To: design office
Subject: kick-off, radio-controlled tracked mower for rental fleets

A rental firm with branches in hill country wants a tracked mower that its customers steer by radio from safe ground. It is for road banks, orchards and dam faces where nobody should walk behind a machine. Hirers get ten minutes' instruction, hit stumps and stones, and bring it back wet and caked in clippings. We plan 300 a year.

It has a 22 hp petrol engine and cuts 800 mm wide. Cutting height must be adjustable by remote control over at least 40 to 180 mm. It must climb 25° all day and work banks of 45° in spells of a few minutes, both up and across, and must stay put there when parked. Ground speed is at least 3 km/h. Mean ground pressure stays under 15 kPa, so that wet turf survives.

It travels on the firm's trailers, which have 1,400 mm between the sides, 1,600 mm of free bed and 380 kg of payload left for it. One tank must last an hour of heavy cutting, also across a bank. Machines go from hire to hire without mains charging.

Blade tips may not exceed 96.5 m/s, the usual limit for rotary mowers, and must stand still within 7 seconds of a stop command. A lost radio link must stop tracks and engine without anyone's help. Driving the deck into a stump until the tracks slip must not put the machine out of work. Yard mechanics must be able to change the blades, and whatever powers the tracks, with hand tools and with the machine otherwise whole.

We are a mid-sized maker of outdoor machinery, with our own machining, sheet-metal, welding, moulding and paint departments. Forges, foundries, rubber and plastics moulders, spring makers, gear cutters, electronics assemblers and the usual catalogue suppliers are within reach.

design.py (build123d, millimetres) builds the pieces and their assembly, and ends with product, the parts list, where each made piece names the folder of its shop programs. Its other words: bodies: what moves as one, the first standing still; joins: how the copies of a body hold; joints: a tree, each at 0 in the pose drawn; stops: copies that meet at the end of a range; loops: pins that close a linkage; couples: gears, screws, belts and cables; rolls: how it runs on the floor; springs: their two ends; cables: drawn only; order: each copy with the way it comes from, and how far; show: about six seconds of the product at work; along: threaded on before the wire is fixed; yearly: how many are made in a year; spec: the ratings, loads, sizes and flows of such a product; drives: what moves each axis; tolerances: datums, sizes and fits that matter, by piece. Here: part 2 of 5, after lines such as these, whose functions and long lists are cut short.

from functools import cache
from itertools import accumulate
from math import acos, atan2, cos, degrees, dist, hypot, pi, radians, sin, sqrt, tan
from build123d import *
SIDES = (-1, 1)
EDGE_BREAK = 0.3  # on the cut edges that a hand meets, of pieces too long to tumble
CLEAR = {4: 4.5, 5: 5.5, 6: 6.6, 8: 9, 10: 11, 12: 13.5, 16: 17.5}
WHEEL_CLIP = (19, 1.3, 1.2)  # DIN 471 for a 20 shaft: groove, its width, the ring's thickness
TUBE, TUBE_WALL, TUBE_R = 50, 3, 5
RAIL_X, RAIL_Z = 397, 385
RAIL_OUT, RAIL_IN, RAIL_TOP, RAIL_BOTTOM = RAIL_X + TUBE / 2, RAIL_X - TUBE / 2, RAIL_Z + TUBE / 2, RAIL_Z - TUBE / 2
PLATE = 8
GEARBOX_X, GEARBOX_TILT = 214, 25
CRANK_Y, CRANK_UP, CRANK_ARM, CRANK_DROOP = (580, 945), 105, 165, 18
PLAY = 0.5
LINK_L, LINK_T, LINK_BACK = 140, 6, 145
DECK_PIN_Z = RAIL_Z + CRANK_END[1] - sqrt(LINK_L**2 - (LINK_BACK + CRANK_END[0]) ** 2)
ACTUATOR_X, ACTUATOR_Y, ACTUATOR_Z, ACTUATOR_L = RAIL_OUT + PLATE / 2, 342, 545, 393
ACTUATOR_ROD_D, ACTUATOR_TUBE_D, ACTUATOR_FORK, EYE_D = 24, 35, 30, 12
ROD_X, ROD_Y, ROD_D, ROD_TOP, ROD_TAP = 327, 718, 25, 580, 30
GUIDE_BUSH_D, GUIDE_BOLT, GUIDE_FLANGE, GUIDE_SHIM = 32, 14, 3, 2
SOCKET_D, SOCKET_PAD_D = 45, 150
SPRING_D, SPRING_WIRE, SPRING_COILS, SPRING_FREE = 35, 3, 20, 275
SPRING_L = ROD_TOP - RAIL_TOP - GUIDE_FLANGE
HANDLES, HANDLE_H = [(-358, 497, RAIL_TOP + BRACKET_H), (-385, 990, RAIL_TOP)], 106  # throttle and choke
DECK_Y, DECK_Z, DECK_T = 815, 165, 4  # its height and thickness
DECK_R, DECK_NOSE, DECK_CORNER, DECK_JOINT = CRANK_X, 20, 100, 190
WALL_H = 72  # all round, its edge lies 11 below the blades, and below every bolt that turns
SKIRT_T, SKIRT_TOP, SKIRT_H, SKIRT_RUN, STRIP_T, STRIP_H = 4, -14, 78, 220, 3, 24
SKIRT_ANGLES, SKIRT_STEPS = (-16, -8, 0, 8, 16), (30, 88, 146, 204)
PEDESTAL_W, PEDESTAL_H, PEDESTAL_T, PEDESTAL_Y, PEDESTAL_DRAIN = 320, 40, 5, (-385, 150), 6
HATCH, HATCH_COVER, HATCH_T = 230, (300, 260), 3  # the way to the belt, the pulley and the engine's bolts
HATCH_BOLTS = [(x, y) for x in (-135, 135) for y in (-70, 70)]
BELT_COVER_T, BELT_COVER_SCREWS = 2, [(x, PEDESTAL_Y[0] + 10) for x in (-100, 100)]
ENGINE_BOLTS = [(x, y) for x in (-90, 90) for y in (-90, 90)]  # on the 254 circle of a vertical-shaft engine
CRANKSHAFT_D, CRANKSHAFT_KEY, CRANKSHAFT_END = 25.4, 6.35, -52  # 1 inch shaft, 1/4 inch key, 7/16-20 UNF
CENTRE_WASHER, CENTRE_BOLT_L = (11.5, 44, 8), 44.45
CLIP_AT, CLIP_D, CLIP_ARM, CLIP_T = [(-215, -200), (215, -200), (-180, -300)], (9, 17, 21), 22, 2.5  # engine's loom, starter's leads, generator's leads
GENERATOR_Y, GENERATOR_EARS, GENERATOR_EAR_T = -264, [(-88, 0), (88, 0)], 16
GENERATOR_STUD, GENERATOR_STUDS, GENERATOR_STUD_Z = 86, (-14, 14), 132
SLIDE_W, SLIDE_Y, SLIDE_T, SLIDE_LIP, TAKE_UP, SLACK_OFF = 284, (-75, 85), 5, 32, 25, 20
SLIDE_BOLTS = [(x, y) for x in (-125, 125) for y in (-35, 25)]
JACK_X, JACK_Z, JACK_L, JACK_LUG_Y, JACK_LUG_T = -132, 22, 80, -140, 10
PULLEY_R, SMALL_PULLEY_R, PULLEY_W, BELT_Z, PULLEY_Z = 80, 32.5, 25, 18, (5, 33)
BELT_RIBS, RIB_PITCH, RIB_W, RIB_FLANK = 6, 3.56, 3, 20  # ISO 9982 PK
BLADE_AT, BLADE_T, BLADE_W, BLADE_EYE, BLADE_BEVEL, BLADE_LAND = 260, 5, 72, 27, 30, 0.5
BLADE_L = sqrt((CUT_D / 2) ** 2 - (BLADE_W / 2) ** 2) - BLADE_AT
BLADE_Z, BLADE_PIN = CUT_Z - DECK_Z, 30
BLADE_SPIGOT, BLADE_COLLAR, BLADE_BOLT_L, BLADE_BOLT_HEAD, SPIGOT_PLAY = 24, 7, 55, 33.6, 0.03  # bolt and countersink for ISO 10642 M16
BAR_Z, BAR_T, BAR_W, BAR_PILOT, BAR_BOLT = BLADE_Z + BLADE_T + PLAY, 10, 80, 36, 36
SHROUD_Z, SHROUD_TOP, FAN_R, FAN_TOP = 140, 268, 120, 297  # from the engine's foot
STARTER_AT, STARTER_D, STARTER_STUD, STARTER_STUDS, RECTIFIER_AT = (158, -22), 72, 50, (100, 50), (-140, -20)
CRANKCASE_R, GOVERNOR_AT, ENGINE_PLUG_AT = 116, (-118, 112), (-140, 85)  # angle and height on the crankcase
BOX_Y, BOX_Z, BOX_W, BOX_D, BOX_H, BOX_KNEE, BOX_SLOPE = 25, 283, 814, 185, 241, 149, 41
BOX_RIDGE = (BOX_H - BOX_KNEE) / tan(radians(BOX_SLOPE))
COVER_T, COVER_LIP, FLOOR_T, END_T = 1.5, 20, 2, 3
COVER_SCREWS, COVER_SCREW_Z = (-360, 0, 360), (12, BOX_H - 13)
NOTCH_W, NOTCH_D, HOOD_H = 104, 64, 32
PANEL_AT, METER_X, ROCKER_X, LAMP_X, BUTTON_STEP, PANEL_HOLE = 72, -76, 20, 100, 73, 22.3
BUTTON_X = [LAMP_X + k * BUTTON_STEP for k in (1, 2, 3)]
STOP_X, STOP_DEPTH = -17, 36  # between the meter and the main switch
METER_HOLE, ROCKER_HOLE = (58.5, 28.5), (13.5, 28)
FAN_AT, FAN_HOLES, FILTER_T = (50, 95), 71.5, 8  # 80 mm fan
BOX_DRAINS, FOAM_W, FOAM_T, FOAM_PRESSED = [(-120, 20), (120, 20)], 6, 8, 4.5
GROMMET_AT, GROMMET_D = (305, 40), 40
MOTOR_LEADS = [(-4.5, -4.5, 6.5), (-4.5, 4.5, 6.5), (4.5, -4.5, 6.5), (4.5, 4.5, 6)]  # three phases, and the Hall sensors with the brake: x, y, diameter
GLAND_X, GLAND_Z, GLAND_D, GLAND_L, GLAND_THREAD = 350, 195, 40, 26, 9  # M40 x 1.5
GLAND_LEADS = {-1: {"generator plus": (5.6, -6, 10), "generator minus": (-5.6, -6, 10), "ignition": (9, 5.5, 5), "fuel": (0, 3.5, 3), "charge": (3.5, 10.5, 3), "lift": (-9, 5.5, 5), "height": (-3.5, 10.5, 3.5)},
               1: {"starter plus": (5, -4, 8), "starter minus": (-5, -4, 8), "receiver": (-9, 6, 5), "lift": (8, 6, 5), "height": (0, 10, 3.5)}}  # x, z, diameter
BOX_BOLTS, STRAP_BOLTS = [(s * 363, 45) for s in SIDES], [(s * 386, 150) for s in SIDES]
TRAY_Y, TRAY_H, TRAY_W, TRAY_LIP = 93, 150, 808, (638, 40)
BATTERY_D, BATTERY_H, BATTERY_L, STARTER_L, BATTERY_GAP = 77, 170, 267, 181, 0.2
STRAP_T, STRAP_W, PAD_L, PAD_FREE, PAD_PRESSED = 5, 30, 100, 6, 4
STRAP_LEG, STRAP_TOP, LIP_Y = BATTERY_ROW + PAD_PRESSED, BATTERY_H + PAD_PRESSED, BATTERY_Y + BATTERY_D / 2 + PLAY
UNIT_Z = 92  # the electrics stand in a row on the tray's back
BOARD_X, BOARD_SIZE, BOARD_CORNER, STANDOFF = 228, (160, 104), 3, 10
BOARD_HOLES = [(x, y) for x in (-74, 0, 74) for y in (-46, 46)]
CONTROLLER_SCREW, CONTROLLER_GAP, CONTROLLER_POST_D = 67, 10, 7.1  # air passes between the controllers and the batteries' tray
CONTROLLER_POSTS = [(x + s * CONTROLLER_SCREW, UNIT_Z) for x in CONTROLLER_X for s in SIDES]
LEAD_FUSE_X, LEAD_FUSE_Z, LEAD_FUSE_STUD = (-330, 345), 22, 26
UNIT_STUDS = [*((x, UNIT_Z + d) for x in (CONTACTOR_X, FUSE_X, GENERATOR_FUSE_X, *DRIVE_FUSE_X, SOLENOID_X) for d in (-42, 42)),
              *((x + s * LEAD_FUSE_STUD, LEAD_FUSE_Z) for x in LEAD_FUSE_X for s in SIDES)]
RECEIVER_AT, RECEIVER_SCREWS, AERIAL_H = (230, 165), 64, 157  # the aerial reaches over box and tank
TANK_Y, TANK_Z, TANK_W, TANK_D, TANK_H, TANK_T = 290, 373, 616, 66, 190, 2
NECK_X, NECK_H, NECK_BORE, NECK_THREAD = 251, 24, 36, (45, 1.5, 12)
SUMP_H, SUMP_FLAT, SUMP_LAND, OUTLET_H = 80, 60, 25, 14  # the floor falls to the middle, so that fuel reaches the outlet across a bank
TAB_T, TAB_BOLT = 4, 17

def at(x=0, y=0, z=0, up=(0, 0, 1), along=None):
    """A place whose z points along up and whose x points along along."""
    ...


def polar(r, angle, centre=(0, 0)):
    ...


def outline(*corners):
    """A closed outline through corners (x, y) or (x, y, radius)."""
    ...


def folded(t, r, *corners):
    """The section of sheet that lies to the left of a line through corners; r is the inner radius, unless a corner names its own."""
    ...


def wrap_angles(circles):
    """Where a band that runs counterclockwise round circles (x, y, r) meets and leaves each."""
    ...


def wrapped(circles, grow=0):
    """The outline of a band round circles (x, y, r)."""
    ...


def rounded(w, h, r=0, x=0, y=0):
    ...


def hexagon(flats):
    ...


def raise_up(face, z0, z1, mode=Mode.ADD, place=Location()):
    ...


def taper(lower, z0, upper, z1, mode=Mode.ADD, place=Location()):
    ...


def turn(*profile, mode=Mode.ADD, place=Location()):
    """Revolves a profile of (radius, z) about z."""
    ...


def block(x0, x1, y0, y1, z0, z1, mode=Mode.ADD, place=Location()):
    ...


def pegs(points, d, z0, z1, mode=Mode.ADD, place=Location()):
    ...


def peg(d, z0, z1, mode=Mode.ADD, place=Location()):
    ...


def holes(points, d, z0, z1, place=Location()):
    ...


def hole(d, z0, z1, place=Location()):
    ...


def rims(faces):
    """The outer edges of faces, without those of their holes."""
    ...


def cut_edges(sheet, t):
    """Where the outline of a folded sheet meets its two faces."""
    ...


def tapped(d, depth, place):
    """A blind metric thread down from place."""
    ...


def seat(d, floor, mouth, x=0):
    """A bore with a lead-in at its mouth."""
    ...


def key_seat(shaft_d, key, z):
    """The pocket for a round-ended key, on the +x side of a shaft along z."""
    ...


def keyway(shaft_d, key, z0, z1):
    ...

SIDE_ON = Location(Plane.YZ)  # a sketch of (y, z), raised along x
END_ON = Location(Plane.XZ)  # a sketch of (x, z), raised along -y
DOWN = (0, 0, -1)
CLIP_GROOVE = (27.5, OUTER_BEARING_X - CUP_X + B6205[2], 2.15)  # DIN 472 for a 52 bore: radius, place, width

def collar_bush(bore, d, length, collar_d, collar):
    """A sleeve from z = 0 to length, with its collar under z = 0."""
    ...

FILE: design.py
def make_guide_bush():
    return collar_bush(ROD_D + 0.5, GUIDE_BUSH_D + 0.06, TUBE, 42, GUIDE_FLANGE)


def make_blade_bush():
    """Its spigot takes the blade's pull into the bar; the bolt, sunk in its collar, only clamps it."""
    bore, pin, spigot, neck, sink = 16.5 / 2, (BLADE_PIN - 0.4) / 2, (BLADE_SPIGOT - SPIGOT_PLAY) / 2, BLADE_T + 2 * PLAY, BLADE_BOLT_HEAD / 2 + PLAY
    end = neck + BAR_T - PLAY
    with BuildPart() as bush:
        turn((sink, -BLADE_COLLAR), (21, -BLADE_COLLAR), (22, 1 - BLADE_COLLAR), (22, 0), (pin, 0), (pin, neck), (spigot, neck), (spigot, end - 0.6), (spigot - 0.6, end), (bore, end), (bore, sink - bore - BLADE_COLLAR))
    return bush.part


GUIDE_FACE, GUIDE_TAP = RAIL_IN - GUIDE_SHIM - ROD_X, 21


def make_guide_block():
    with BuildPart() as guide:
        block(-TUBE / 2, GUIDE_FACE, -TUBE / 2, TUBE / 2, -TUBE / 2, TUBE / 2)
        seat(GUIDE_BUSH_D, -TUBE / 2, TUBE / 2)
        for y in (-GUIDE_BOLT, GUIDE_BOLT):
            tapped(12, GUIDE_TAP, at(GUIDE_FACE, y, 0, (1, 0, 0)))
    return guide.part


def make_guide_shim():
    """Its thickness is chosen, 0.5 to 4, to set the bush over its rod on the welded frame."""
    with BuildPart() as shim:
        raise_up(rounded(TUBE, TUBE - 2 * TUBE_R, 2), 0, GUIDE_SHIM)
        holes([(s * GUIDE_BOLT, 0) for s in SIDES], CLEAR[12], 0, GUIDE_SHIM)
    return shim.part


ROD_L = ROD_TOP - DECK_Z


def make_guide_rod():
    """Turned from bar that is bought quenched and tempered."""
    r = ROD_D / 2
    with BuildPart() as rod:
        turn((0, 0), (r - 1, 0), (r, 1), (r, ROD_L - 1), (r - 1, ROD_L), (0, ROD_L))
        tapped(16, ROD_TAP, at(z=ROD_L))
        tapped(16, ROD_TAP, at(up=DOWN))
    return rod.part


def make_rod_socket():
    r = ROD_D / 2 + 0.15
    with BuildPart() as socket:
        turn((r, 0), (SOCKET_D / 2, 0), (SOCKET_D / 2, 38), (SOCKET_D / 2 - 2, 40), (r + 1, 40), (r, 39))
    return socket.part


def make_socket_pad():
    """Spreads the rod's moment over the deck when the deck runs into a stump."""
    return ring(SOCKET_D + 0.2, SOCKET_PAD_D, PLATE)


def make_deck_spring():
    """The room that the coils take, as fitted."""
    with BuildPart() as spring:
        peg(SPRING_D, 0, SPRING_L)
        hole(SPRING_D - 2 * SPRING_WIRE, 0, SPRING_L)
    return spring.part


# The bought actuator lies along z from its rear eye; its motor points along -x and lies toward +y.
ACTUATOR_GEARS, ACTUATOR_NECK, ACTUATOR_MOUTH, ACTUATOR_MOTOR = (28, 102), 140, 290, (14, 72)
FORK_SCREWS, FORK_SCREW_END = [(x, y) for x in (-19, 19) for y in (-19, 19)], 38  # their length


def make_actuator_fork():
    with BuildPart() as fork:
        raise_up(rounded(50, 50, 5), 22, ACTUATOR_GEARS[0])
        raise_up(wrapped([(0, 0, 14), (0, 10, 14)]), -ACTUATOR_FORK / 2, ACTUATOR_FORK / 2, place=SIDE_ON)
        block(-PLATE / 2 - PLAY, PLATE / 2 + PLAY, -15, 15, -15, 19, Mode.SUBTRACT)
        block(-25, 25, -25, 25, ACTUATOR_GEARS[0], 40, Mode.SUBTRACT)
        hole(EYE_D + 0.1, -ACTUATOR_FORK, ACTUATOR_FORK, SIDE_ON)
        pegs(FORK_SCREWS, 7, 19.5, 22)
        pegs(FORK_SCREWS, 4, ACTUATOR_GEARS[0], FORK_SCREW_END)
    return fork.part


def make_actuator_housing():
    motor = at(0, *ACTUATOR_MOTOR, (-1, 0, 0))
    with BuildPart() as housing:
        raise_up(rounded(52, 54, 6), *ACTUATOR_GEARS)
        peg(60, -22, 26, place=motor)
        turn((0, 26), (29, 26), (29, 124), (25, 129, 2), (10, 129), (10, 132), (0, 132), place=motor)
        peg(43, ACTUATOR_GEARS[1], ACTUATOR_NECK)
        raise_up(rounded(22, 14, 3, 0, 24), ACTUATOR_GEARS[1] - 10, ACTUATOR_NECK + 25)
        hole(ACTUATOR_TUBE_D, ACTUATOR_GEARS[1] + 5, ACTUATOR_MOUTH)
        hole(ACTUATOR_ROD_D + 1, ACTUATOR_GEARS[0] + 30, ACTUATOR_NECK)
        holes(FORK_SCREWS, 4, ACTUATOR_GEARS[0], FORK_SCREW_END + 2)
    return housing.part


def make_actuator_tube():
    with BuildPart() as tube:
        peg(ACTUATOR_TUBE_D, ACTUATOR_GEARS[1] + 5, ACTUATOR_MOUTH)
        raise_up(rounded(16, 14, 2, 0, 20), ACTUATOR_NECK + 25, ACTUATOR_MOUTH)  # the end switches lie in this rib
        hole(ACTUATOR_ROD_D + 0.2, ACTUATOR_GEARS[1], ACTUATOR_MOUTH)
    return tube.part


def make_actuator_rod():
    r = ACTUATOR_ROD_D / 2
    with BuildPart() as rod:
        turn((0, 150), (r, 150), (r, ACTUATOR_L + 16, 3), (0, ACTUATOR_L + 16))
        holes([(0, ACTUATOR_L)], EYE_D + 0.1, -r, r, SIDE_ON)
    return rod.part


def make_control_handle():
    """Bought: a twist-lock push-pull control; its body stands on z = 0."""
    with BuildPart() as control:
        peg(10, -TUBE - 14, 0)
        raise_up(hexagon(17), 0, 6)
        peg(13, 6, HANDLE_H - 32)
        peg(7, HANDLE_H - 32, HANDLE_H - 14)
        peg(12, HANDLE_H - 16, HANDLE_H - 2)
        turn((0, -28), (6, -28, 4), (7, 0), (6, 28, 4), (0, 28), place=at(z=HANDLE_H, up=(1, 0, 0)))
    return control.part


# ---------------------------------------------------------------- deck and cutter

def nose_point(r, run, side):
    """A point run along the straight that leaves the deck's nose at radius r."""
    x, y = polar(run, -DECK_NOSE, polar(r, 90 - DECK_NOSE))
    return side * x, y


def deck_corner(r, side):
    return side * r, r * (1 - sin(radians(DECK_NOSE))) / cos(radians(DECK_NOSE))


def skirt_stations(r):
    """The places of the skirt's screws at radius r, z outward."""
    z = SKIRT_TOP - STRIP_H / 2
    straight = lambda s, run: at(*nose_point(r, run, s), z, (*polar(1, 90 - s * DECK_NOSE), 0), (0, 0, 1))
    return [*(straight(-1, run) for run in SKIRT_STEPS[::-1]), *(at(*polar(r, 90 - a), z, (*polar(1, 90 - a), 0), (0, 0, 1)) for a in SKIRT_ANGLES), *(straight(1, run) for run in SKIRT_STEPS)]


def nose_band(r, t):
    return folded(t, r, nose_point(r, SKIRT_RUN, -1), (0, r / cos(radians(DECK_NOSE))), nose_point(r, SKIRT_RUN, 1))


ROD_PLACES = [(s * ROD_X, ROD_Y - DECK_Y) for s in SIDES]


def deck_blank():
    r = DECK_R
    with BuildPart() as top:
        raise_up(outline((-r, -r, r), (r, -r, r), (*deck_corner(r, 1), DECK_CORNER), (0, r / cos(radians(DECK_NOSE)), r), (*deck_corner(r, -1), DECK_CORNER)), -DECK_T, 0)
        raise_up(rounded(HATCH, HATCH, 25), -DECK_T, 0, Mode.SUBTRACT)
        holes(HATCH_BOLTS + CLIP_AT, WELD_NUT_PILOT, -DECK_T, 0)
        holes(ROD_PLACES, CLEAR[16], -DECK_T, 0)
    return top.part


def make_deck_top():
    with BuildPart() as top:
        add(deck_blank())
        chamfer(rims(top.faces().sort_by(Axis.Z)[-1:]), EDGE_BREAK)
    return top.part


def make_hatch_cover():
    """Shuts the belt's room off from the clippings, close round the hub."""
    with BuildPart() as cover:
        raise_up(rounded(*HATCH_COVER, 20), 0, HATCH_T)
        hole(51, 0, HATCH_T)
        holes(HATCH_BOLTS, CLEAR[8], 0, HATCH_T)
    return cover.part


def rear_wall_blank():
    low = -DECK_T - WALL_H
    with BuildPart() as wall:
        raise_up(wrapped([(0, 0, DECK_R), (0, 2 * DECK_R, DECK_R)]), low, -DECK_T)
        raise_up(wrapped([(0, 0, DECK_R), (0, 2 * DECK_R, DECK_R)], -DECK_T), low, -DECK_T, Mode.SUBTRACT)
        block(-DECK_R, DECK_R, DECK_JOINT, 4 * DECK_R, low, 0, Mode.SUBTRACT)
    return wall.part


def make_rear_wall():
    with BuildPart() as wall:
        add(rear_wall_blank())
        chamfer(wall.faces().sort_by(Axis.Z)[0].edges(), EDGE_BREAK)
    return wall.part


def front_wall_blank():
    r = DECK_R - DECK_T
    with BuildPart() as wall:
        raise_up(folded(DECK_T, DECK_CORNER - DECK_T, (-r, DECK_JOINT), deck_corner(r, -1), (0, r / cos(radians(DECK_NOSE)), r), deck_corner(r, 1), (r, DECK_JOINT)), -DECK_T - WALL_H, -DECK_T)
        for place in skirt_stations(r):
            hole(CLEAR[6], -1, DECK_T + 1, place)
    return wall.part


def make_front_wall():
    with BuildPart() as wall:
        add(front_wall_blank())
        chamfer(wall.faces().sort_by(Axis.Z)[0].edges(), EDGE_BREAK)
    return wall.part


def make_skirt():
    with BuildPart() as skirt:
        raise_up(nose_band(DECK_R, SKIRT_T), SKIRT_TOP - SKIRT_H, SKIRT_TOP)
        for place in skirt_stations(DECK_R):
            hole(CLEAR[6], -1, SKIRT_T + 1, place)
        for place in skirt_stations(DECK_R)[1::2]:  # below the wall, slits part it into flaps, too short to fold as far as the blades
            block(-SKIRT_H, STRIP_H / 2 - SKIRT_TOP - DECK_T - WALL_H, -2, 2, -1, SKIRT_T + 1, Mode.SUBTRACT, place)
    return skirt.part


def strip_blank():
    with BuildPart() as strip:
        raise_up(nose_band(DECK_R + SKIRT_T, STRIP_T), SKIRT_TOP - STRIP_H, SKIRT_TOP)
        for place in skirt_stations(DECK_R + SKIRT_T):
            hole(CLEAR[6], -1, STRIP_T + 1, place)
    return strip.part


def make_skirt_strip():
    with BuildPart() as strip:
        add(strip_blank())
        chamfer(rims(strip.faces().filter_by(Plane.XY)), EDGE_BREAK)
    return strip.part


BEARER_HOLES = [(y - LINK_BACK - DECK_Y, DECK_PIN_Z - DECK_Z) for y in CRANK_Y]


def bearer_blank():
    (rear, z), top = BEARER_HOLES[0], BEARER_HOLES[0][1] + 16
    with BuildPart() as bearer:
        raise_up(outline((rear - 16, z - 16, 14), (-60, -45, 30), (140, -45, 6), (140, 12, 10), (40, top, 30), (rear - 16, top, 14)), 0, PLATE)
        holes(BEARER_HOLES, 8, 0, PLATE)
    return bearer.part


def make_deck_bearer():
    with BuildPart() as bearer:
        add(bearer_blank())
        chamfer(rims(bearer.faces().filter_by(Plane.XY)), EDGE_BREAK)
    return bearer.part


PEDESTAL_NUTS, WELD_NUT_PILOT = [(x, y + GENERATOR_Y) for x, y in SLIDE_BOLTS], 10.5  # DIN 929 M8


def make_pedestal():
    """A tray upside down, open at the rear, where the belt is laid on and tried."""
    half, (rear, front), r, reach = PEDESTAL_W / 2, PEDESTAL_Y, 6, SMALL_PULLEY_R + 6
    corner = r + PEDESTAL_T + 0.5
    with BuildPart() as pedestal:
        raise_up(folded(PEDESTAL_T, r, (half, 0), (half, PEDESTAL_H), (-half, PEDESTAL_H), (-half, 0)), corner - front, -rear, place=END_ON)
        raise_up(folded(PEDESTAL_T, r, (front, PEDESTAL_DRAIN), (front, PEDESTAL_H), (0, PEDESTAL_H)), corner - half, half - corner, place=SIDE_ON)
        hole(60.5, 0, PEDESTAL_H)
        holes(ENGINE_BOLTS, CLEAR[10], 0, PEDESTAL_H)
        raise_up(rounded(2 * GENERATOR_EARS[1][0] + 28, 2 * reach + TAKE_UP + SLACK_OFF, 20, 0, GENERATOR_Y + (SLACK_OFF - TAKE_UP) / 2), 0, PEDESTAL_H, Mode.SUBTRACT)
        holes(PEDESTAL_NUTS, WELD_NUT_PILOT, 0, PEDESTAL_H)
        holes(BELT_COVER_SCREWS, 6, 0, PEDESTAL_H)
    return pedestal.part


def make_belt_cover():
    half, rear, top = PEDESTAL_W / 2 - PEDESTAL_T, PEDESTAL_Y[0] - 2 * BELT_COVER_T, PEDESTAL_H + BELT_COVER_T
    with BuildPart() as cover:
        raise_up(folded(BELT_COVER_T, 2, (rear + 24, top), (rear, top), (rear, 3)), -half, half, place=SIDE_ON)
        holes(BELT_COVER_SCREWS, CLEAR[6], PEDESTAL_H, top)
    return cover.part


def make_generator_slide():
    """The jack screw pushes on its lip to tighten the belt; four bolts then clamp it."""
    half, (rear, front), (x, low), (_, high) = SLIDE_W / 2, SLIDE_Y, *SLIDE_BOLTS[2:]
    with BuildPart() as slide:
        raise_up(folded(SLIDE_T, 5, (rear, 0), (front, 0), (front, SLIDE_LIP)), -half, half, place=SIDE_ON)
        fillet(slide.edges().filter_by(Axis.Z).group_by(Axis.Y)[0], 10)
        hole(2 * SMALL_PULLEY_R + 7, 0, SLIDE_T)
        holes(GENERATOR_EARS, CLEAR[10], 0, SLIDE_T)
        for s in SIDES:
            raise_up(wrapped([(s * x, low - SLACK_OFF, CLEAR[8] / 2), (s * x, high + TAKE_UP, CLEAR[8] / 2)]), 0, SLIDE_T, Mode.SUBTRACT)
    return slide.part


def make_jack_lug():
    with BuildPart() as lug:
        raise_up(outline((-12, -JACK_Z), (12, -JACK_Z), (12, 12, 8), (-12, 12, 8)), 0, JACK_LUG_T)
        hole(10, 0, JACK_LUG_T)
    return lug.part


CRANK_KEY = (CRANKSHAFT_KEY, CRANKSHAFT_KEY, 70, 3.6)
HUB_FLANGE_T, HUB_SPIGOT = 12, BAR_T + PLAY  # the centre washer bears on the spigot
HUB_TOP = PULLEY_Z[0] - BAR_Z - BAR_T
BAR_BOLTS = [(x, 0) for x in (-BAR_BOLT, BAR_BOLT)]


def make_cutter_hub():
    """The face that the blade bar is drawn against lies on z = 0."""
    r, pilot = CRANKSHAFT_D / 2 + 0.02, (BAR_PILOT - SPIGOT_PLAY) / 2
    with BuildPart() as hub:
        turn((r, -HUB_SPIGOT), (pilot - 0.6, -HUB_SPIGOT), (pilot, 0.6 - HUB_SPIGOT), (pilot, 0), (48.5, 0), (49, 0.5), (49, HUB_FLANGE_T - 1), (48, HUB_FLANGE_T), (27, HUB_FLANGE_T), (24, HUB_FLANGE_T + 3),
             (24, HUB_TOP - 1), (23, HUB_TOP), (r + 0.8, HUB_TOP), (r, HUB_TOP - 0.8))
        keyway(CRANKSHAFT_D, CRANK_KEY, -HUB_SPIGOT, HUB_TOP)
        holes(BAR_BOLTS, 10, 0, HUB_FLANGE_T)
    return hub.part


def make_centre_washer():
    return ring(*CENTRE_WASHER)


BAR_ENDS = [(s * BLADE_AT, 0) for s in SIDES]


def bar_blank():
    with BuildPart() as blank:
        raise_up(wrapped([(-BLADE_AT, 0, 30), (0, -1, BAR_W / 2), (BLADE_AT, 0, 30), (0, 1, BAR_W / 2)]), 0, BAR_T)
        hole(BAR_PILOT - 1, 0, BAR_T)
        holes(BAR_ENDS, BLADE_SPIGOT - 1, 0, BAR_T)
        holes(BAR_BOLTS, CLEAR[10], 0, BAR_T)
    return blank.part


def make_blade_bar():
    """Its three seats are bored in one set-up. With a pair of blades matched to 2 g it is balanced on an arbor to 150 g mm, by grinding an end, which isn't drawn"""
    with BuildPart() as bar:
        add(bar_blank())
        hole(BAR_PILOT, 0, BAR_T)
        holes(BAR_ENDS, BLADE_SPIGOT, 0, BAR_T)
        chamfer(rims(bar.faces().filter_by(Plane.XY)), EDGE_BREAK)
    return bar.part


def blade_blank():
    e, w = BLADE_EYE, BLADE_W / 2
    with BuildPart() as blank:
        raise_up(outline((-e, -e, e), (32, -e, 15), (56, -w), (BLADE_L, -w), (BLADE_L, w), (56, w), (32, e, 15), (-e, e, e)), 0, BLADE_T)
        hole(BLADE_PIN, 0, BLADE_T)
    return blank.part


def make_blade():
    """It swings back from a stone, and is bevelled on both edges."""
    w, run = BLADE_W / 2, (BLADE_T - BLADE_LAND) / tan(radians(BLADE_BEVEL))
    with BuildPart() as blade:
        add(blade_blank())
        for s in SIDES:
            raise_up(outline((s * w, BLADE_LAND), (s * w, BLADE_T), (s * (w - run), BLADE_T)), 0, BLADE_L, Mode.SUBTRACT, SIDE_ON)
    return blade.part


def belt_ribs(r, depth, z=0):
    """The sections (radius, z) of a ribbed belt's ribs, or of their grooves, down from radius r."""
    root, tip = RIB_W / 2, RIB_W / 2 - depth * tan(radians(RIB_FLANK))
    middles = [z + (k - (BELT_RIBS - 1) / 2) * RIB_PITCH for k in range(BELT_RIBS)]
    return [[(r, m - root), (r - depth, m - tip), (r - depth, m + tip), (r, m + root)] for m in middles]


def ribbed_rim(r, z):
    peg(2 * r, z - PULLEY_W / 2, z + PULLEY_W / 2)
    for groove in belt_ribs(r, 3.2, z):
        turn(*groove, mode=Mode.SUBTRACT)


def make_engine_pulley():
    with BuildPart() as pulley:
        ribbed_rim(PULLEY_R, BELT_Z)
        for s in SIDES:
            hole(2 * PULLEY_R - 20, *sorted((BELT_Z + s * 4, BELT_Z + s * PULLEY_W)))
        peg(48, *PULLEY_Z)
        hole(CRANKSHAFT_D + 0.04, *PULLEY_Z)
        keyway(CRANKSHAFT_D, CRANK_KEY, *PULLEY_Z)
    return pulley.part


def make_belt():
    pulleys, half, back = [(0, 0, PULLEY_R), (0, GENERATOR_Y, SMALL_PULLEY_R)], BELT_RIBS * RIB_PITCH / 2, PULLEY_R + 2.3
    leave = wrap_angles(pulleys)[0][1]
    section = outline((back, -half), (PULLEY_R, -half), *(p for rib in belt_ribs(PULLEY_R, 2.2) for p in rib), (PULLEY_R, half), (back, half))
    with BuildPart() as belt:
        sweep(Rot(0, 0, leave) * (Plane.XZ * section), wrapped(pulleys).outer_wire())
    return belt.part


def make_generator():
    """Bought, with its fan, rectifier and regulator inside; its drive end lies on z = 0."""
    with BuildPart() as generator:
        raise_up(wrapped([(*GENERATOR_EARS[0], 14), (0, -1, 56), (*GENERATOR_EARS[1], 14), (0, 1, 56)]), 0, GENERATOR_EAR_T)
        turn((0, 0), (64, 0), (72, 18), (72, 110), (68, 112), (68, 148), (60, 155, 4), (0, 155))
        for a in range(0, 360, 20):
            for z in (22, 82):
                block(66, 73, -3, 3, z, z + 22, Mode.SUBTRACT, Rot(0, 0, a))
        pegs([(y, GENERATOR_STUD_Z) for y in GENERATOR_STUDS], 8, -GENERATOR_STUD, -60, place=SIDE_ON)
        holes(GENERATOR_EARS, 10, 0, GENERATOR_EAR_T)
        hole(17.1, 0, 25)
        hole(101, 25, 100)
    return generator.part


def make_generator_rotor():
    z = BELT_Z - PEDESTAL_H - SLIDE_T
    with BuildPart() as rotor:
        ribbed_rim(SMALL_PULLEY_R, z)
        peg(17, z, 25.2)
        peg(100, 25.2, 99.8)
    return rotor.part


# The bought engine stands on z = 0, its cylinders forward.
GOVERNOR, ENGINE_PLUG = (at(*polar(CRANKCASE_R, a), z, (*polar(1, a), 0), (0, 0, 1)) for a, z in (GOVERNOR_AT, ENGINE_PLUG_AT))


@cache
def make_engine_block():
    with BuildPart() as engine:
        turn((0, -4), (30, -4), (30, 0), (CRANKCASE_R, 0), (CRANKCASE_R, 40), (122, 40), (122, 50), (CRANKCASE_R, 50), (CRANKCASE_R, SHROUD_Z - 15, 10), (100, SHROUD_Z), (0, SHROUD_Z))
        pegs(ENGINE_BOLTS, 36, 0, 36)
        for s in SIDES:
            bank = at(0, 0, 80, (s * sqrt(0.5), sqrt(0.5), 0), (0, 0, 1))
            raise_up(rounded(92, 92, 25), 80, 225, place=bank)
            for z in range(125, 220, 12):
                raise_up(rounded(116, 120, 14), z, z + 4, place=bank)
            taper(rounded(104, 96, 14), 225, rounded(88, 80, 18), 272, place=bank)
        block(100, 150, -45, 0, 100, SHROUD_Z)
        holes([STARTER_AT], STARTER_D, 0, SHROUD_Z)
        peg(74, 100, 185, place=at(0, 0, 48, (-1, 0, 0)))  # oil filter
        raise_up(rounded(26, 36, 3), -4, 3, place=GOVERNOR)  # the governor's plate, where the throttle and choke wires end
        raise_up(hexagon(8), 3, 7, place=GOVERNOR * Pos(0, 12))
        pegs([(0, 12)], 5, 7, 14, place=GOVERNOR)  # its sealed stop screw
        raise_up(rounded(16, 22, 2), -4, 12, place=ENGINE_PLUG)  # plug for the ignition and the fuel cut-off
        hole(35.1, -4, SHROUD_Z)
        holes(ENGINE_BOLTS, 10, 0, 24)
    return engine.part


def make_starter_motor():
    with BuildPart() as starter:
        turn((0, 25), (STARTER_D / 2, 25, 6), (STARTER_D / 2, SHROUD_Z), (0, SHROUD_Z))
        pegs([(0, z) for z in STARTER_STUDS], 8, STARTER_D / 2 - 2, STARTER_STUD, place=END_ON)
    return starter.part


def make_engine_rectifier():
    """It hangs under the shroud, and charges the starter battery."""
    with BuildPart() as rectifier:
        raise_up(rounded(36, 44, 4), -22, 0)
    return rectifier.part


SHROUD_BOLTS = [polar(160, a) for a in (-135, -45)]


@cache
def make_engine_shroud():
    plan = [(0, -176, 150), (160, -75, 60), (220, 70, 12), (220, 165, 12), (165, 232, 8), (112, 262), (100, 305, 20)]
    with BuildPart() as shroud:
        raise_up(outline(*plan, *((-c[0], *c[1:]) for c in plan[:0:-1])), SHROUD_Z, SHROUD_TOP)
        chamfer(shroud.faces().sort_by(Axis.Z)[-1].edges(), 7)
        for s in SIDES:
            raise_up(outline((0, 0), (s * 100, 0), (s * 100, -52)), -330, 150, Mode.SUBTRACT, Pos(s * 154, 0, SHROUD_TOP) * Rot(0, 0, -s * 3) * END_ON)
            for k in range(3):
                block(135, 215 - 12 * k, -1.2, 1.2, SHROUD_TOP - 2, SHROUD_TOP, Mode.SUBTRACT, Rot(0, 0, 90 - s * 38) * Pos(0, -s * (26 * k - 22)))
        turn((0, SHROUD_TOP), (FAN_R + 22, SHROUD_TOP), (FAN_R + 19, SHROUD_TOP + 5), (0, SHROUD_TOP + 5))
        turn((0, SHROUD_Z), (38, SHROUD_Z), (38, SHROUD_Z + 45), (14, SHROUD_Z + 70), (0, SHROUD_Z + 70), place=Pos(*STARTER_AT))
        pegs(SHROUD_BOLTS + [(-212, 20), (212, 20)], 26, SHROUD_Z, SHROUD_Z + 12)
        for x, y in SHROUD_BOLTS + [(-216, 20), (216, 20)]:
            raise_up(hexagon(10), SHROUD_Z + 12, SHROUD_Z + 18, place=Pos(x, y))
        hole(2 * FAN_R - 14, SHROUD_Z, SHROUD_TOP + 5)
    return shroud.part


def make_fan_guard():
    foot, top = SHROUD_TOP + 5, FAN_TOP - 4
    with BuildPart() as guard:
        turn((FAN_R - 6, foot), (FAN_R + 12, foot), (FAN_R + 12, foot + 3), (FAN_R + 3, foot + 3), (FAN_R, FAN_TOP - 2), (FAN_R - 6, FAN_TOP))
        add([Rot(0, 0, a) * Solid.make_box(20, 5, FAN_TOP, Plane((FAN_R - 3.5, -2.5, foot + 8))) for a in range(3, 360, 6)], mode=Mode.SUBTRACT)
        spokes = [*((a, 15, FAN_R - 5, 5) for a in range(0, 360, 60)), *((a, 32, 76, 3) for a in (90, 270)), *((a, 76, FAN_R - 5, 3) for a in (80, 100, 260, 280))]
        with BuildSketch(Plane.XY.offset(top)):
            for r in range(109, 30, -11):
                Circle(r + 2)
                Circle(r - 2, mode=Mode.SUBTRACT)
            Circle(21)
            add([Rot(0, 0, a) * rounded(r1 - r0, w, x=(r0 + r1) / 2) for a, r0, r1, w in spokes])
        extrude(amount=FAN_TOP - top)
    return guard.part


def make_air_cleaner():
    both = lambda *half: outline(*half, *((-c[0], *c[1:]) for c in half[::-1]))
    top = FAN_TOP + 1
    with BuildPart() as cover:
        taper(both((84, 176, 4), (134, 222, 4), (108, 303, 20)), SHROUD_TOP, both((78, 184, 4), (122, 226, 4), (102, 297, 20)), top)
        raise_up(rounded(108, 88, 10, 0, 244), top - 1.5, top, Mode.SUBTRACT)
        for s in SIDES:
            turn((0, top), (16, top), (14, top + 4), (0, top + 4), place=Pos(s * 85, 240))
            raise_up(rounded(6, 28, 2, s * 85, 240), top + 4, top + 15)
    return cover.part


DIPSTICK = at(-174, -116, 222, (-0.45, -0.35, 0.8))


def make_dipstick_tube():
    with BuildPart() as tube:
        peg(24, -150, -12, place=DIPSTICK)
        for other in (make_engine_block(), make_engine_shroud()):
            add(other, mode=Mode.SUBTRACT)
        add(tube.solids().sort_by(SortBy.VOLUME)[-1], mode=Mode.REPLACE)
    return tube.part


def make_oil_cap():
    with BuildPart() as cap:
        turn((0, -12), (24, -12), (24, 8, 3), (0, 8))
        holes([polar(26, a) for a in range(0, 360, 30)], 7, -12, 8)
    return cap.part


def make_crankshaft():
    """With its flywheel and fan."""
    shoulder, end = PULLEY_Z[1] - PEDESTAL_H, CRANKSHAFT_END - PEDESTAL_H
    with BuildPart() as shaft:
        peg(CRANKSHAFT_D, end, shoulder)
        peg(35, shoulder, SHROUD_Z + 0.3)
        peg(200, SHROUD_Z + 0.3, SHROUD_Z + 70)
        for a in range(0, 360, 30):
            block(45, 108, -1.5, 1.5, SHROUD_Z + 65, SHROUD_TOP - 8, place=Rot(0, 0, a))
        key_seat(CRANKSHAFT_D, CRANK_KEY, (shoulder + end) / 2)
        hole(11.11, end, end + 36)
    return shaft.part


def make_muffler():
    with BuildPart() as muffler:
        turn((0, -150), (44, -150, 8), (44, 150, 8), (0, 150), place=at(0, 305, 62, (1, 0, 0)))
        for s in SIDES:
            peg(30, 150, 285, place=at(s * 105, 0, 62, (0, 1, 0)))
        peg(28, 150, 185, place=at(0, 310, 62, (1, 0, 0)))
        hole(24, 150, 185, at(0, 310, 62, (1, 0, 0)))
        add(make_engine_block(), mode=Mode.SUBTRACT)
        add(muffler.solids().sort_by(SortBy.VOLUME)[-1], mode=Mode.REPLACE)
    return muffler.part


FILTER = at(247, -3, 175, (-0.1, 0.8, 0.6))


def make_fuel_pump():
    """With the hose that holds the filter."""
    with BuildPart() as pump:
        raise_up(rounded(44, 30, 5), 205, 245, place=Pos(176, 240) * Rot(0, 0, -45))
        path = Wire.make_polygon([(FILTER * Pos(0, 0, 30)).position, (FILTER * Pos(0, 0, 75)).position, (233, 175, 222), (186, 230, 222)], close=False)
        for edge in path.edges():
            add(Solid.make_cylinder(6, edge.length, Plane(edge @ 0, z_dir=edge % 0)))
        add([Solid.make_sphere(6.3, Plane(edge @ 0)) for edge in path.edges()[1:]])
        add(make_engine_shroud(), mode=Mode.SUBTRACT)
    return pump.part


def make_fuel_filter():
    with BuildPart() as unit:
        turn((0, -38), (4, -38), (4, -24), (14, -20), (15, 12), (18, 12), (18, 18), (4, 22), (4, 30), (0, 30))
    return unit.part


# ---------------------------------------------------------------- control box

PANEL = at(0, *polar(PANEL_AT, BOX_SLOPE, (0, BOX_KNEE)), (0, *polar(1, BOX_SLOPE + 90)))  # on the sloping face, z outward
BOX_FRONT = BOX_D - COVER_T

def cover_blank():
    half = BOX_W / 2 - 0.5
    with BuildPart() as cover:
        raise_up(folded(COVER_T, 2, (BOX_D, BOX_H - COVER_LIP), (BOX_D, BOX_H), (BOX_RIDGE, BOX_H), (0, BOX_KNEE), (0, 0)), -half, half, place=SIDE_ON)
        for s in SIDES:  # arches over the gear housings
            raise_up(outline((-52, -1), (52, -1), (50, 3), (22, 26, 20), (-22, 26, 20), (-50, 3)), -5, 1, Mode.SUBTRACT, Pos(s * GEARBOX_X, 0) * END_ON)
        holes([(x, COVER_SCREW_Z[0]) for x in COVER_SCREWS], CLEAR[5], -5, 1, END_ON)
        holes([(x, COVER_SCREW_Z[1]) for x in COVER_SCREWS], CLEAR[5], -BOX_D - 1, 5 - BOX_D, END_ON)
        holes([(x, 0) for x in (STOP_X, LAMP_X, *BUTTON_X)], PANEL_HOLE, -5, 1, PANEL)
        for x, size in ((METER_X, METER_HOLE), (ROCKER_X, ROCKER_HOLE)):
            raise_up(rounded(*size, x=x), -5, 1, Mode.SUBTRACT, PANEL)
    return cover.part


def make_box_cover():
    with BuildPart() as cover:
        add(cover_blank())
        chamfer(cut_edges(cover.part, COVER_T), EDGE_BREAK)
    return cover.part


def make_cover_seal():
    """Bought foam, stuck under an end of the cover and drawn free: the box's end presses it in by a quarter."""
    top = BOX_H - COVER_T
    ridge, knee = BOX_RIDGE + COVER_T * tan(radians(BOX_SLOPE / 2)), BOX_KNEE - COVER_T * tan(radians(45 - BOX_SLOPE / 2))
    with BuildPart() as seal:
        raise_up(folded(FOAM_T, 1, (BOX_FRONT - FLOOR_T - PLAY, top), (ridge, top), (COVER_T, knee), (COVER_T, 28)), 0, FOAM_W)
    return seal.part


RECEIVER_HOLES = [(RECEIVER_AT[0] + s * RECEIVER_SCREWS / 2, RECEIVER_AT[1]) for s in SIDES]


def make_box_floor():
    front = (-BOX_D, 5 - BOX_D, END_ON)
    with BuildPart() as floor:
        raise_up(folded(FLOOR_T, 2, (COVER_T, 26), (COVER_T, 0), (BOX_FRONT, 0), (BOX_FRONT, BOX_H - 4)), -BOX_W / 2, BOX_W / 2, place=SIDE_ON)
        for s in SIDES:
            raise_up(rounded(NOTCH_W, 2 * NOTCH_D, 2, s * GEARBOX_X), 0, 30, Mode.SUBTRACT)
        holes([(x, COVER_SCREW_Z[0]) for x in COVER_SCREWS], 6.4, -6, 0, END_ON)
        holes([(x, COVER_SCREW_Z[1]) for x in COVER_SCREWS], 6.4, *front)
        holes([(s * GLAND_X, GLAND_Z) for s in SIDES], GLAND_D + 0.5, *front)
        holes([(s * GROMMET_AT[0], GROMMET_AT[1]) for s in SIDES], GROMMET_D, 0, FLOOR_T)
        holes(RECEIVER_HOLES, 4, *front)
        holes(BOX_BOLTS + STRAP_BOLTS, 10, 0, FLOOR_T)
        holes(BOX_DRAINS, 6, 0, FLOOR_T)
    return floor.part


FAN_SCREWS = [(FAN_AT[0] + i * FAN_HOLES / 2, FAN_AT[1] + j * FAN_HOLES / 2) for i in SIDES for j in SIDES]


def make_axle_hood():
    """Keeps the box shut where the gear housing rises into it."""
    half, bend = NOTCH_W / 2, 2 * FLOOR_T
    with BuildPart() as hood:
        raise_up(folded(FLOOR_T, 2, (half, 0), (half, HOOD_H), (-half, HOOD_H), (-half, 0)), bend + 0.5 - NOTCH_D, -COVER_T - 0.5, place=END_ON)
        raise_up(folded(FLOOR_T, 2, (NOTCH_D, 0), (NOTCH_D, HOOD_H), (NOTCH_D - 2 * bend, HOOD_H)), bend + 0.5 - half, half - bend - 0.5, place=SIDE_ON)
    return hood.part


def make_box_end():
    proud = 1
    with BuildPart() as end:
        raise_up(outline((-proud, 0, 2), (BOX_D, 0, 2), (BOX_D, BOX_H + proud, 4), (BOX_RIDGE - proud / 2, BOX_H + proud, 4), (-proud, BOX_KNEE + proud / 2, 4)), 0, END_T)
        for a in range(0, 360, 30):
            raise_up(wrapped([(*polar(16, a, FAN_AT), 2), (*polar(34, a, FAN_AT), 3.5)]), 0, END_T, Mode.SUBTRACT)
        holes(FAN_SCREWS, CLEAR[4], 0, END_T)
    return end.part


TRAY_BOARD_HOLES = [(BOARD_X + x, UNIT_Z + y) for x, y in BOARD_HOLES]


def make_battery_tray():
    back, lip = (-TRAY_Y - 5, 1 - TRAY_Y, END_ON), LIP_Y + FLOOR_T
    with BuildPart() as tray:
        raise_up(folded(FLOOR_T, 2, (TRAY_Y, TRAY_H), (TRAY_Y, FLOOR_T), (lip, FLOOR_T), (lip, TRAY_LIP[1])), -TRAY_W / 2, TRAY_W / 2, place=SIDE_ON)
        for s in SIDES:  # the lip stops short of the glands, so that the tray lifts out past their nuts
            raise_up(rounded(TRAY_W - TRAY_LIP[0], 14, 0, s * TRAY_W / 2, lip), 0, TRAY_H, Mode.SUBTRACT)
        holes(STRAP_BOLTS, 10, 0, 2 * FLOOR_T)
        holes(UNIT_STUDS, 4, *back)
        holes(TRAY_BOARD_HOLES, 4.2, *back)
        holes(CONTROLLER_POSTS, CONTROLLER_POST_D, *back)
    return tray.part


def make_battery_strap():
    leg, top, foot = STRAP_LEG, STRAP_TOP, 402
    with BuildPart() as strap:
        raise_up(folded(STRAP_T, 5, (-foot, 0), (-leg, 0), (-leg, top), (leg, top), (leg, 0), (foot, 0)), -STRAP_W / 2, STRAP_W / 2, place=END_ON)
        holes([(x, 0) for x, _ in STRAP_BOLTS], 10, 0, STRAP_T)
    return strap.part


def make_battery_pad():
    """Bought foam, stuck on at z = 0 and drawn free: a battery presses it in by a third."""
    with BuildPart() as pad:
        block(-PAD_L / 2, PAD_L / 2, -STRAP_W / 2, STRAP_W / 2, 0, PAD_FREE)
    return pad.part


def make_control_board():
    with BuildPart() as board:
        raise_up(rounded(*BOARD_SIZE, BOARD_CORNER), 0, 1.6)
        holes(BOARD_HOLES, 3.2, 0, 1.6)
    return board.part


TERMINAL_Y, TERMINAL_IN = -24, 22


@cache
def make_battery(length):
    with BuildPart() as battery:
        raise_up(rounded(length, BATTERY_D, 5), 0, BATTERY_H)
        fillet(battery.edges().filter_by(Plane.XY), 3)
        pegs([(s * (length / 2 - TERMINAL_IN), TERMINAL_Y) for s in SIDES], 14, BATTERY_H, BATTERY_H + 6)
    return battery.part


# The bought electrics stand on z = 0 on feet 3 thick.

def feet(w, h, screws):
    raise_up(rounded(w, h, 4), 0, 3)
    holes(screws, CLEAR[4], 0, 3)


UPRIGHT_SCREWS = [(0, -42), (0, 42)]


def make_motor_controller():
    with BuildPart() as unit:
        feet(148, 84, [(s * CONTROLLER_SCREW, 0) for s in SIDES])
        raise_up(rounded(118, 84, 3), 3, 40)
        for y in range(-36, 40, 8):
            block(-59, 59, y - 1, y + 1, 40, 47)
        block(-50, 50, 42, 50, 8, 30)  # plugs for supply and signals
        block(-50, 50, -60, -42, 8, 34)  # terminals for the phases, plug for the Hall sensors and the brake
    return unit.part


def make_relay():
    """The contactor and the starter solenoid: a can on a strap, with two studs and two coil tabs."""
    with BuildPart() as unit:
        feet(30, 98, UPRIGHT_SCREWS)
        peg(46, 3, 42)
        raise_up(rounded(52, 40, 8), 42, 54)
        pegs([(-15, 0), (15, 0)], 8, 54, 68)
        for s in SIDES:
            raise_up(hexagon(13), 54, 60, place=Pos(s * 15, 0))
            block(-3, 3, s * 14 - 0.5, s * 14 + 0.5, 54, 63)
    return unit.part


def make_fuse_holder():
    with BuildPart() as unit:
        feet(28, 98, UPRIGHT_SCREWS)
        raise_up(rounded(28, 68, 4), 3, 22)
        pegs([(0, -25), (0, 25)], 8, 22, 34)
        block(-8, 8, -15, 15, 22, 31)
    return unit.part


def make_lead_fuse():
    with BuildPart() as unit:
        feet(64, 20, [(s * LEAD_FUSE_STUD, 0) for s in SIDES])
        raise_up(rounded(36, 18, 3), 3, 16)
        block(-9.5, 9.5, -2.5, 2.5, 16, 24)
        for s in SIDES:
            block(s * 14 - 0.4, s * 14 + 0.4, -3, 3, 16, 25)
    return unit.part


def make_receiver():
    with BuildPart() as unit:
        feet(76, 34, [(s * RECEIVER_SCREWS / 2, 0) for s in SIDES])
        raise_up(rounded(50, 34, 3), 3, 18)
        peg(6, 17, AERIAL_H, place=at(15, 0, 10, (0, 1, 0)))
    return unit.part


def make_fan():
    with BuildPart() as fan:
        raise_up(rounded(80, 80, 4), 0, 25)
        hole(76, 0, 25)
        peg(32, 2, 25)
        for a in range(0, 360, 90):
            block(0, 39, -2, 2, 22, 25, place=Rot(0, 0, a))
        for k in range(7):
            block(14, 36, -9, 9, -0.6, 0.6, place=Pos(0, 0, 11) * Rot(0, 0, 360 * k / 7) * Rot(40, 0, 0))
        holes([(x - FAN_AT[0], y - FAN_AT[1]) for x, y in FAN_SCREWS], CLEAR[4], 0, 25)
    return fan.part


def make_air_filter():
    """Bought; its frame holds a foam mat between two grids, which are drawn as one, without the mat"""
    with BuildPart() as frame:
        raise_up(rounded(80, 80, 4), 0, FILTER_T)
        hole(76, 0, FILTER_T)
        for d in (-24, -8, 8, 24):
            reach = sqrt(39**2 - d**2)
            block(-reach, reach, d - 1, d + 1, 1, FILTER_T - 1)
            block(d - 1, d + 1, -reach, reach, 1, FILTER_T - 1)
        holes([(x - FAN_AT[0], y - FAN_AT[1]) for x, y in FAN_SCREWS], CLEAR[4], 0, FILTER_T)
    return frame.part


def make_grommet():
    """Its membrane closes on the motor's four cables."""
    r = GROMMET_D / 2
    with BuildPart() as grommet:
        turn((r - 4, -4.5), (r + 3, -4.5), (r + 3, -FLOOR_T), (r, -FLOOR_T), (r, 0), (r + 3, 0), (r + 3, 2.5), (r - 4, 2.5), (r - 4, 0), (0, 0), (0, -FLOOR_T), (r - 4, -FLOOR_T))
        for x, y, d in MOTOR_LEADS:
            holes([(x, y)], d + 0.4, -FLOOR_T, 0)
    return grommet.part


def make_gland(side):
    """Its cap squeezes an insert that has a hole for each cable; it seats on z = 0."""
    with BuildPart() as gland:
        peg(GLAND_D, -GLAND_THREAD, 0)
        raise_up(hexagon(46), 0, 6)
        peg(GLAND_D, 6, 9)
        raise_up(hexagon(46), 9, GLAND_L - 6)
        turn((0, GLAND_L - 6), (22, GLAND_L - 6), (22, GLAND_L, 5), (0, GLAND_L))
        for x, z, d in GLAND_LEADS[side].values():
            holes([(-x, z)], d + 0.4, -GLAND_THREAD, GLAND_L)
    return gland.part


def clip_in(size, bezel, depth):
    """A panel instrument with a bezel on z = 0 and a barb at each end of its body."""
    raise_up(rounded(*bezel, 1.5), 0, 2.5)
    raise_up(rounded(size[0] - 0.3, size[1] - 0.3), -depth, 0)
    for s in SIDES:
        raise_up(outline((s * (size[1] / 2 - 1), -COVER_T), (s * (size[1] / 2 + 0.5), -COVER_T), (s * (size[1] / 2 - 1), -10)), -4, 4, place=SIDE_ON)


def make_meter():
    with BuildPart() as meter:
        clip_in(METER_HOLE, (61.5, 33.5), 14)
        raise_up(rounded(44, 13, 1, 0, 1), 1.8, 2.5, Mode.SUBTRACT)
        pegs([(2, -11), (14, -11)], 4, 2.5, 3.5)
    return meter.part


def make_rocker_frame():
    with BuildPart() as frame:
        clip_in(ROCKER_HOLE, (19, 34), 20)
        for y in (-8, 8):
            block(-3, 3, y - 0.4, y + 0.4, -29, -20)
    return frame.part


def make_rocker():
    with BuildPart() as rocker:
        raise_up(outline((-11, 2.5), (11, 2.5), (11, 4), (0, 4.5), (-11, 8)), -6, 6, place=SIDE_ON)
    return rocker.part


def make_lamp():
    with BuildPart() as lamp:
        turn((0, -42), (10, -42), (10, -20), (11, -20), (11, 0), (14.5, 0), (14.5, 7), (11, 12, 4), (0, 13))
    return lamp.part


def make_stop_button():
    """Bought: a mushroom button that latches when it is struck."""
    with BuildPart() as button:
        turn((0, -STOP_DEPTH), (10, -STOP_DEPTH), (10, -20), (11, -20), (11, 0), (14.5, 0), (14.5, 10), (20, 14), (20, 20), (14, 26, 8), (0, 26))
    return button.part


def make_button():
    with BuildPart() as button:
        turn((0, -34), (9, -34), (9, -20), (11, -20), (11, 0), (12.5, 0), (12.5, 1), (11, 2.5), (8.4, 2.5), (8.4, 1.5), (8, 1.5), (8, 2.8), (0, 2.8))
    return button.part


# ---------------------------------------------------------------- fuel tank

NECK_AT, OUTLET_AT = (NECK_X, TANK_D / 2 + 1), (0, TANK_D / 2)  # the neck stands in the middle of the top's flat
VENT_AT = (23 - TANK_W / 2, NECK_AT[1])  # close to the other end, to breathe when the cap is downhill
SUMP = [(-TANK_W / 2, 0), (SUMP_LAND - TANK_W / 2, 0, 2), (-SUMP_FLAT / 2, -SUMP_H, 2), (SUMP_FLAT / 2, -SUMP_H, 2), (TANK_W / 2 - SUMP_LAND, 0, 2), (TANK_W / 2, 0)]


def tank_wall(top):
    return outline(*SUMP, (TANK_W / 2, top), (-TANK_W / 2, top))


def tank_back_blank():
    with BuildPart() as back:
        raise_up(folded(TANK_T, 2, (TANK_D, TANK_H), (0, TANK_H), (0, -SUMP_H)), -TANK_W / 2, TANK_W / 2, place=SIDE_ON)
        raise_up(tank_wall(TANK_H), -TANK_D, 0, Mode.INTERSECT, END_ON)
        holes([NECK_AT], NECK_BORE, TANK_H - TANK_T, TANK_H)
        holes([VENT_AT], 12, TANK_H - TANK_T, TANK_H)
    return back.part


def make_tank_back():
    with BuildPart() as back:
        add(tank_back_blank())
        rear, top = back.faces().sort_by(Axis.Y)[0], back.faces().sort_by(Axis.Z)[-1]
        chamfer([*rear.edges().filter_by_position(Axis.Z, -TANK_H, TANK_T), rims([top]).sort_by(Axis.Y)[-1]], EDGE_BREAK)
    return back.part


def make_tank_front():
    with BuildPart() as front:
        raise_up(tank_wall(TANK_H - TANK_T), 0, TANK_T)
    return front.part


def make_tank_floor():
    with BuildPart() as floor:
        raise_up(folded(TANK_T, 2, *SUMP), TANK_T - TANK_D, -TANK_T, place=END_ON)
        holes([OUTLET_AT], 12, -SUMP_H, TANK_T - SUMP_H)
    return floor.part


def make_tank_end():
    with BuildPart() as end:
        raise_up(outline((0, 0), (TANK_D, 0), (TANK_D, TANK_H), (0, TANK_H, 4)), 0, TANK_T)
    return end.part


TAB_X = TANK_W / 2 + TANK_T


def make_tank_tab():
    with BuildPart() as tab:
        raise_up(folded(TAB_T, 5, (0, 60), (0, 0), (RAIL_OUT - TUBE_R - TAB_X, 0)), -28, 28, place=END_ON)
        holes([(RAIL_X - TAB_X, y) for y in (-TAB_BOLT, TAB_BOLT)], 10, 0, TAB_T)
    return tab.part


def make_filler_neck():
    (d, _, length), bore = NECK_THREAD, NECK_BORE / 2
    with BuildPart() as neck:
        turn((bore, 0), (d / 2, 0), (d / 2, NECK_H - length - 4), (d / 2 - 1.2, NECK_H - length - 4), (d / 2 - 1.2, NECK_H - length), (d / 2, NECK_H - length), (d / 2, NECK_H - 1), (d / 2 - 1, NECK_H), (bore, NECK_H))
    return neck.part


def make_outlet_boss():
    with BuildPart() as boss:
        turn((5, 0), (14, 0), (14, OUTLET_H - 1), (13, OUTLET_H), (5, OUTLET_H))
    return boss.part


def make_fuel_cap():
    """Bought, vented; it seats on z = 0."""
    with BuildPart() as cap:
        turn((NECK_THREAD[0] / 2, -10), (33, -10), (34, 0), (30, 4), (17, 6), (15, 11), (0, 12), (0, 0), (NECK_THREAD[0] / 2, 0))
        peg(7, 11, 22)
    return cap.part


def make_vent_hose():
    """Sold with the cap. The valve at its end lets air in, and shuts when fuel reaches it."""
    bend, foot, knee = 22, 12, 34
    with BuildPart() as hose:
        peg(10, foot, knee)
        revolve(Face(Wire.make_circle(5, Plane.XY.offset(knee))), Axis((bend, 0, knee), (0, 1, 0)), 180)
        pegs([(2 * bend, 0)], 10, knee - 6, knee)
        pegs([(2 * bend, 0)], 13, foot, knee - 6)
        hole(7, foot, knee - 10)
    return hose.part


def make_tank_vent():
    """Bought; its valve lets air in, and shuts when fuel reaches it."""
    with BuildPart() as vent:
        hex_body(17, 8)
        shank(10, 10)
        peg(18, 8, 24)
        hole(3, -10, 17)
        hole(3, -9, 9, at(z=16, up=(0, 1, 0)))
    return vent.part


def make_fuel_tap():
    with BuildPart() as tap:
        peg(10, -10, 0)
        raise_up(hexagon(17), 0, 8)
        peg(18, 8, 30)
        peg(12, 0, 13, place=at(z=19, up=(-1, 0, 0)))
        block(-16, -13, -5, 5, 14, 46)  # the lever that shuts it
        peg(8, 0, 26, place=at(z=21, up=(0, 1, 0)))
        hole(5, -10, 23)
        hole(5, 0, 26, at(z=21, up=(0, 1, 0)))
    return tap.part


# ---------------------------------------------------------------- standard parts

HEXAGONS = {4: (7, 2.8, 5), 6: (10, 4, 7), 8: (13, 5.3, 9.2), 10: (16, 6.4, 11.4), 11.11: (16, 7, 0), 12: (18, 7.5, 14.4), 16: (24, 10, 19.1)}  # flats, head, lock nut


def hex_body(flats, height):
    raise_up(hexagon(flats), 0, height)
    edge = min(flats * 0.08, height * 0.4)
    turn((0, 0), (flats / 2, 0), (flats * 0.6, edge), (flats * 0.6, height - edge), (flats / 2, height), (0, height), mode=Mode.INTERSECT)


def shank(d, length):
    turn((0, 0), (d / 2, 0), (d / 2, 0.6 - length), (d / 2 - 0.6, -length), (0, -length))


@cache
def hex_bolt(d, length):
    with BuildPart() as bolt:
        hex_body(*HEXAGONS[d][:2])
        shank(d, length)
    return bolt.part


@cache
def cap_screw(d, length):
    head, key = {4: (7, 3), 6: (10, 5), 8: (13, 6), 10: (16, 8)}[d]
    with BuildPart() as screw:
        turn((0, 0), (head / 2, 0), (head / 2, 0.9 * d), (head / 2 - 0.1 * d, d), (0, d))
        raise_up(hexagon(key), 0.45 * d, d, Mode.SUBTRACT)
        shank(d, length)
    return screw.part


@cache
def button_screw(d, length):
    head, height, key = {5: (9.5, 2.75, 3), 6: (10.5, 3.3, 4), 8: (14, 4.4, 5)}[d]
    with BuildPart() as screw:
        turn((0, 0), (head / 2, 0), (head / 2, 0.15 * height), (head * 0.42, 0.6 * height, height), (head * 0.22, height), (0, height))
        raise_up(hexagon(key), 0.4 * height, height, Mode.SUBTRACT)
        shank(d, length)
    return screw.part


def make_blade_bolt():
    """ISO 10642; the top of its head lies on z = 0."""
    head = BLADE_BOLT_HEAD / 2
    with BuildPart() as screw:
        turn((0, 0), (head, 0), (8, 8 - head), (0, 8 - head))
        shank(16, BLADE_BOLT_L)
        raise_up(hexagon(10), -5, 0, Mode.SUBTRACT)
    return screw.part


def shoulder_screw(length):
    """ISO 7379, with a ground shoulder of 12 and an M10 end."""
    with BuildPart() as screw:
        turn((0, 0), (9, 0), (9, 8.2), (8.2, 9), (0, 9))
        raise_up(hexagon(6), 4, 9, Mode.SUBTRACT)
        shank(EYE_D - 0.04, length)
        shank(10, length + 16)
    return screw.part


@cache
def pan_screw(d, length):
    head, height = {3: (5.6, 2.4), 4: (8, 3.1)}[d]
    with BuildPart() as screw:
        turn((0, 0), (head / 2, 0), (head / 2, height, height / 2), (0, height))
        for a in (0, 90):
            block(-d / 2, d / 2, -d / 9, d / 9, height / 2, height, Mode.SUBTRACT, Rot(0, 0, a))
        shank(d, length)
    return screw.part


@cache
def lock_nut(d):
    flats, _, height = HEXAGONS[d]
    with BuildPart() as nut:
        hex_body(flats, height - 0.3 * d)
        turn((0, height - 0.3 * d), (flats * 0.47, height - 0.3 * d), (flats * 0.4, height), (0, height))
        hole(d, 0, height)
    return nut.part


@cache
def thin_nut(d, flats, height):
    with BuildPart() as nut:
        hex_body(flats, height)
        hole(d, 0, height)
    return nut.part


@cache
def ring(bore, outside, height):
    with BuildPart() as part:
        peg(outside, 0, height)
        hole(bore, 0, height)
    return part.part


def inner_ring(bearing):
    return ring(bearing[0], bearing[3], bearing[2])


def outer_ring(bearing):
    return ring(bearing[3] + 0.6, bearing[1], bearing[2])


@cache
def parallel_key(key):
    with BuildPart() as part:
        raise_up(rounded(key[0], key[2], key[0] / 2), 0, key[1])
    return part.part


def make_dowel():
    with BuildPart() as dowel:
        turn((0, 0), (2.4, 0), (3, 0.6), (3, 15.4), (2.4, 16), (0, 16))
    return dowel.part


def make_clinch_nut():
    with BuildPart() as nut:
        peg(8.7, 0, 2)
        peg(6.4, -0.9, 0)
        hole(5, -1, 2)
    return nut.part


def make_clinch_stud():
    with BuildPart() as stud:
        turn((0, 0), (2, 0), (2, 11.5), (1.5, 12), (0, 12))
    return stud.part


def make_weld_nut():
    with BuildPart() as nut:
        raise_up(hexagon(14), 0, 6.5)
        peg(WELD_NUT_PILOT - 0.2, -0.9, 0)
        hole(8, -1, 6.5)
    return nut.part


def make_cable_clip(d):
    """A rubber-lined P-clip; its bolt stands at the origin."""
    loop = Pos(-CLIP_ARM, 0, CLIP_T + d / 2) * END_ON
    with BuildPart() as clip:
        peg(d + 2 * CLIP_T, -8, 8, place=loop)
        block(-CLIP_ARM, 9, -8, 8, 0, CLIP_T)
        hole(d, -8, 8, loop)
        hole(8.4, 0, CLIP_T)
    return clip.part


def make_circlip():
    with BuildPart() as clip:
        peg(2 * CLIP_GROOVE[0], 0, 2)
        hole(46, 0, 2)
        block(0, 30, -5, 5, 0, 2, Mode.SUBTRACT)
    return clip.part


def make_wheel_clip():
    groove, _, t = WHEEL_CLIP
    with BuildPart() as clip:
        peg(groove + 5.2, 0, t)
        hole(groove, 0, t)
        block(0, groove, -1, 1, 0, t, Mode.SUBTRACT)
    return clip.part


def make_oil_plug():
    with BuildPart() as plug:
        hex_body(14, 6)
        shank(10, 10)
    return plug.part


def make_breather():
    with BuildPart() as plug:
        hex_body(14, 6)
        shank(10, 10)
        peg(12, 6, 14)
        hole(2, -10, 14)
    return plug.part
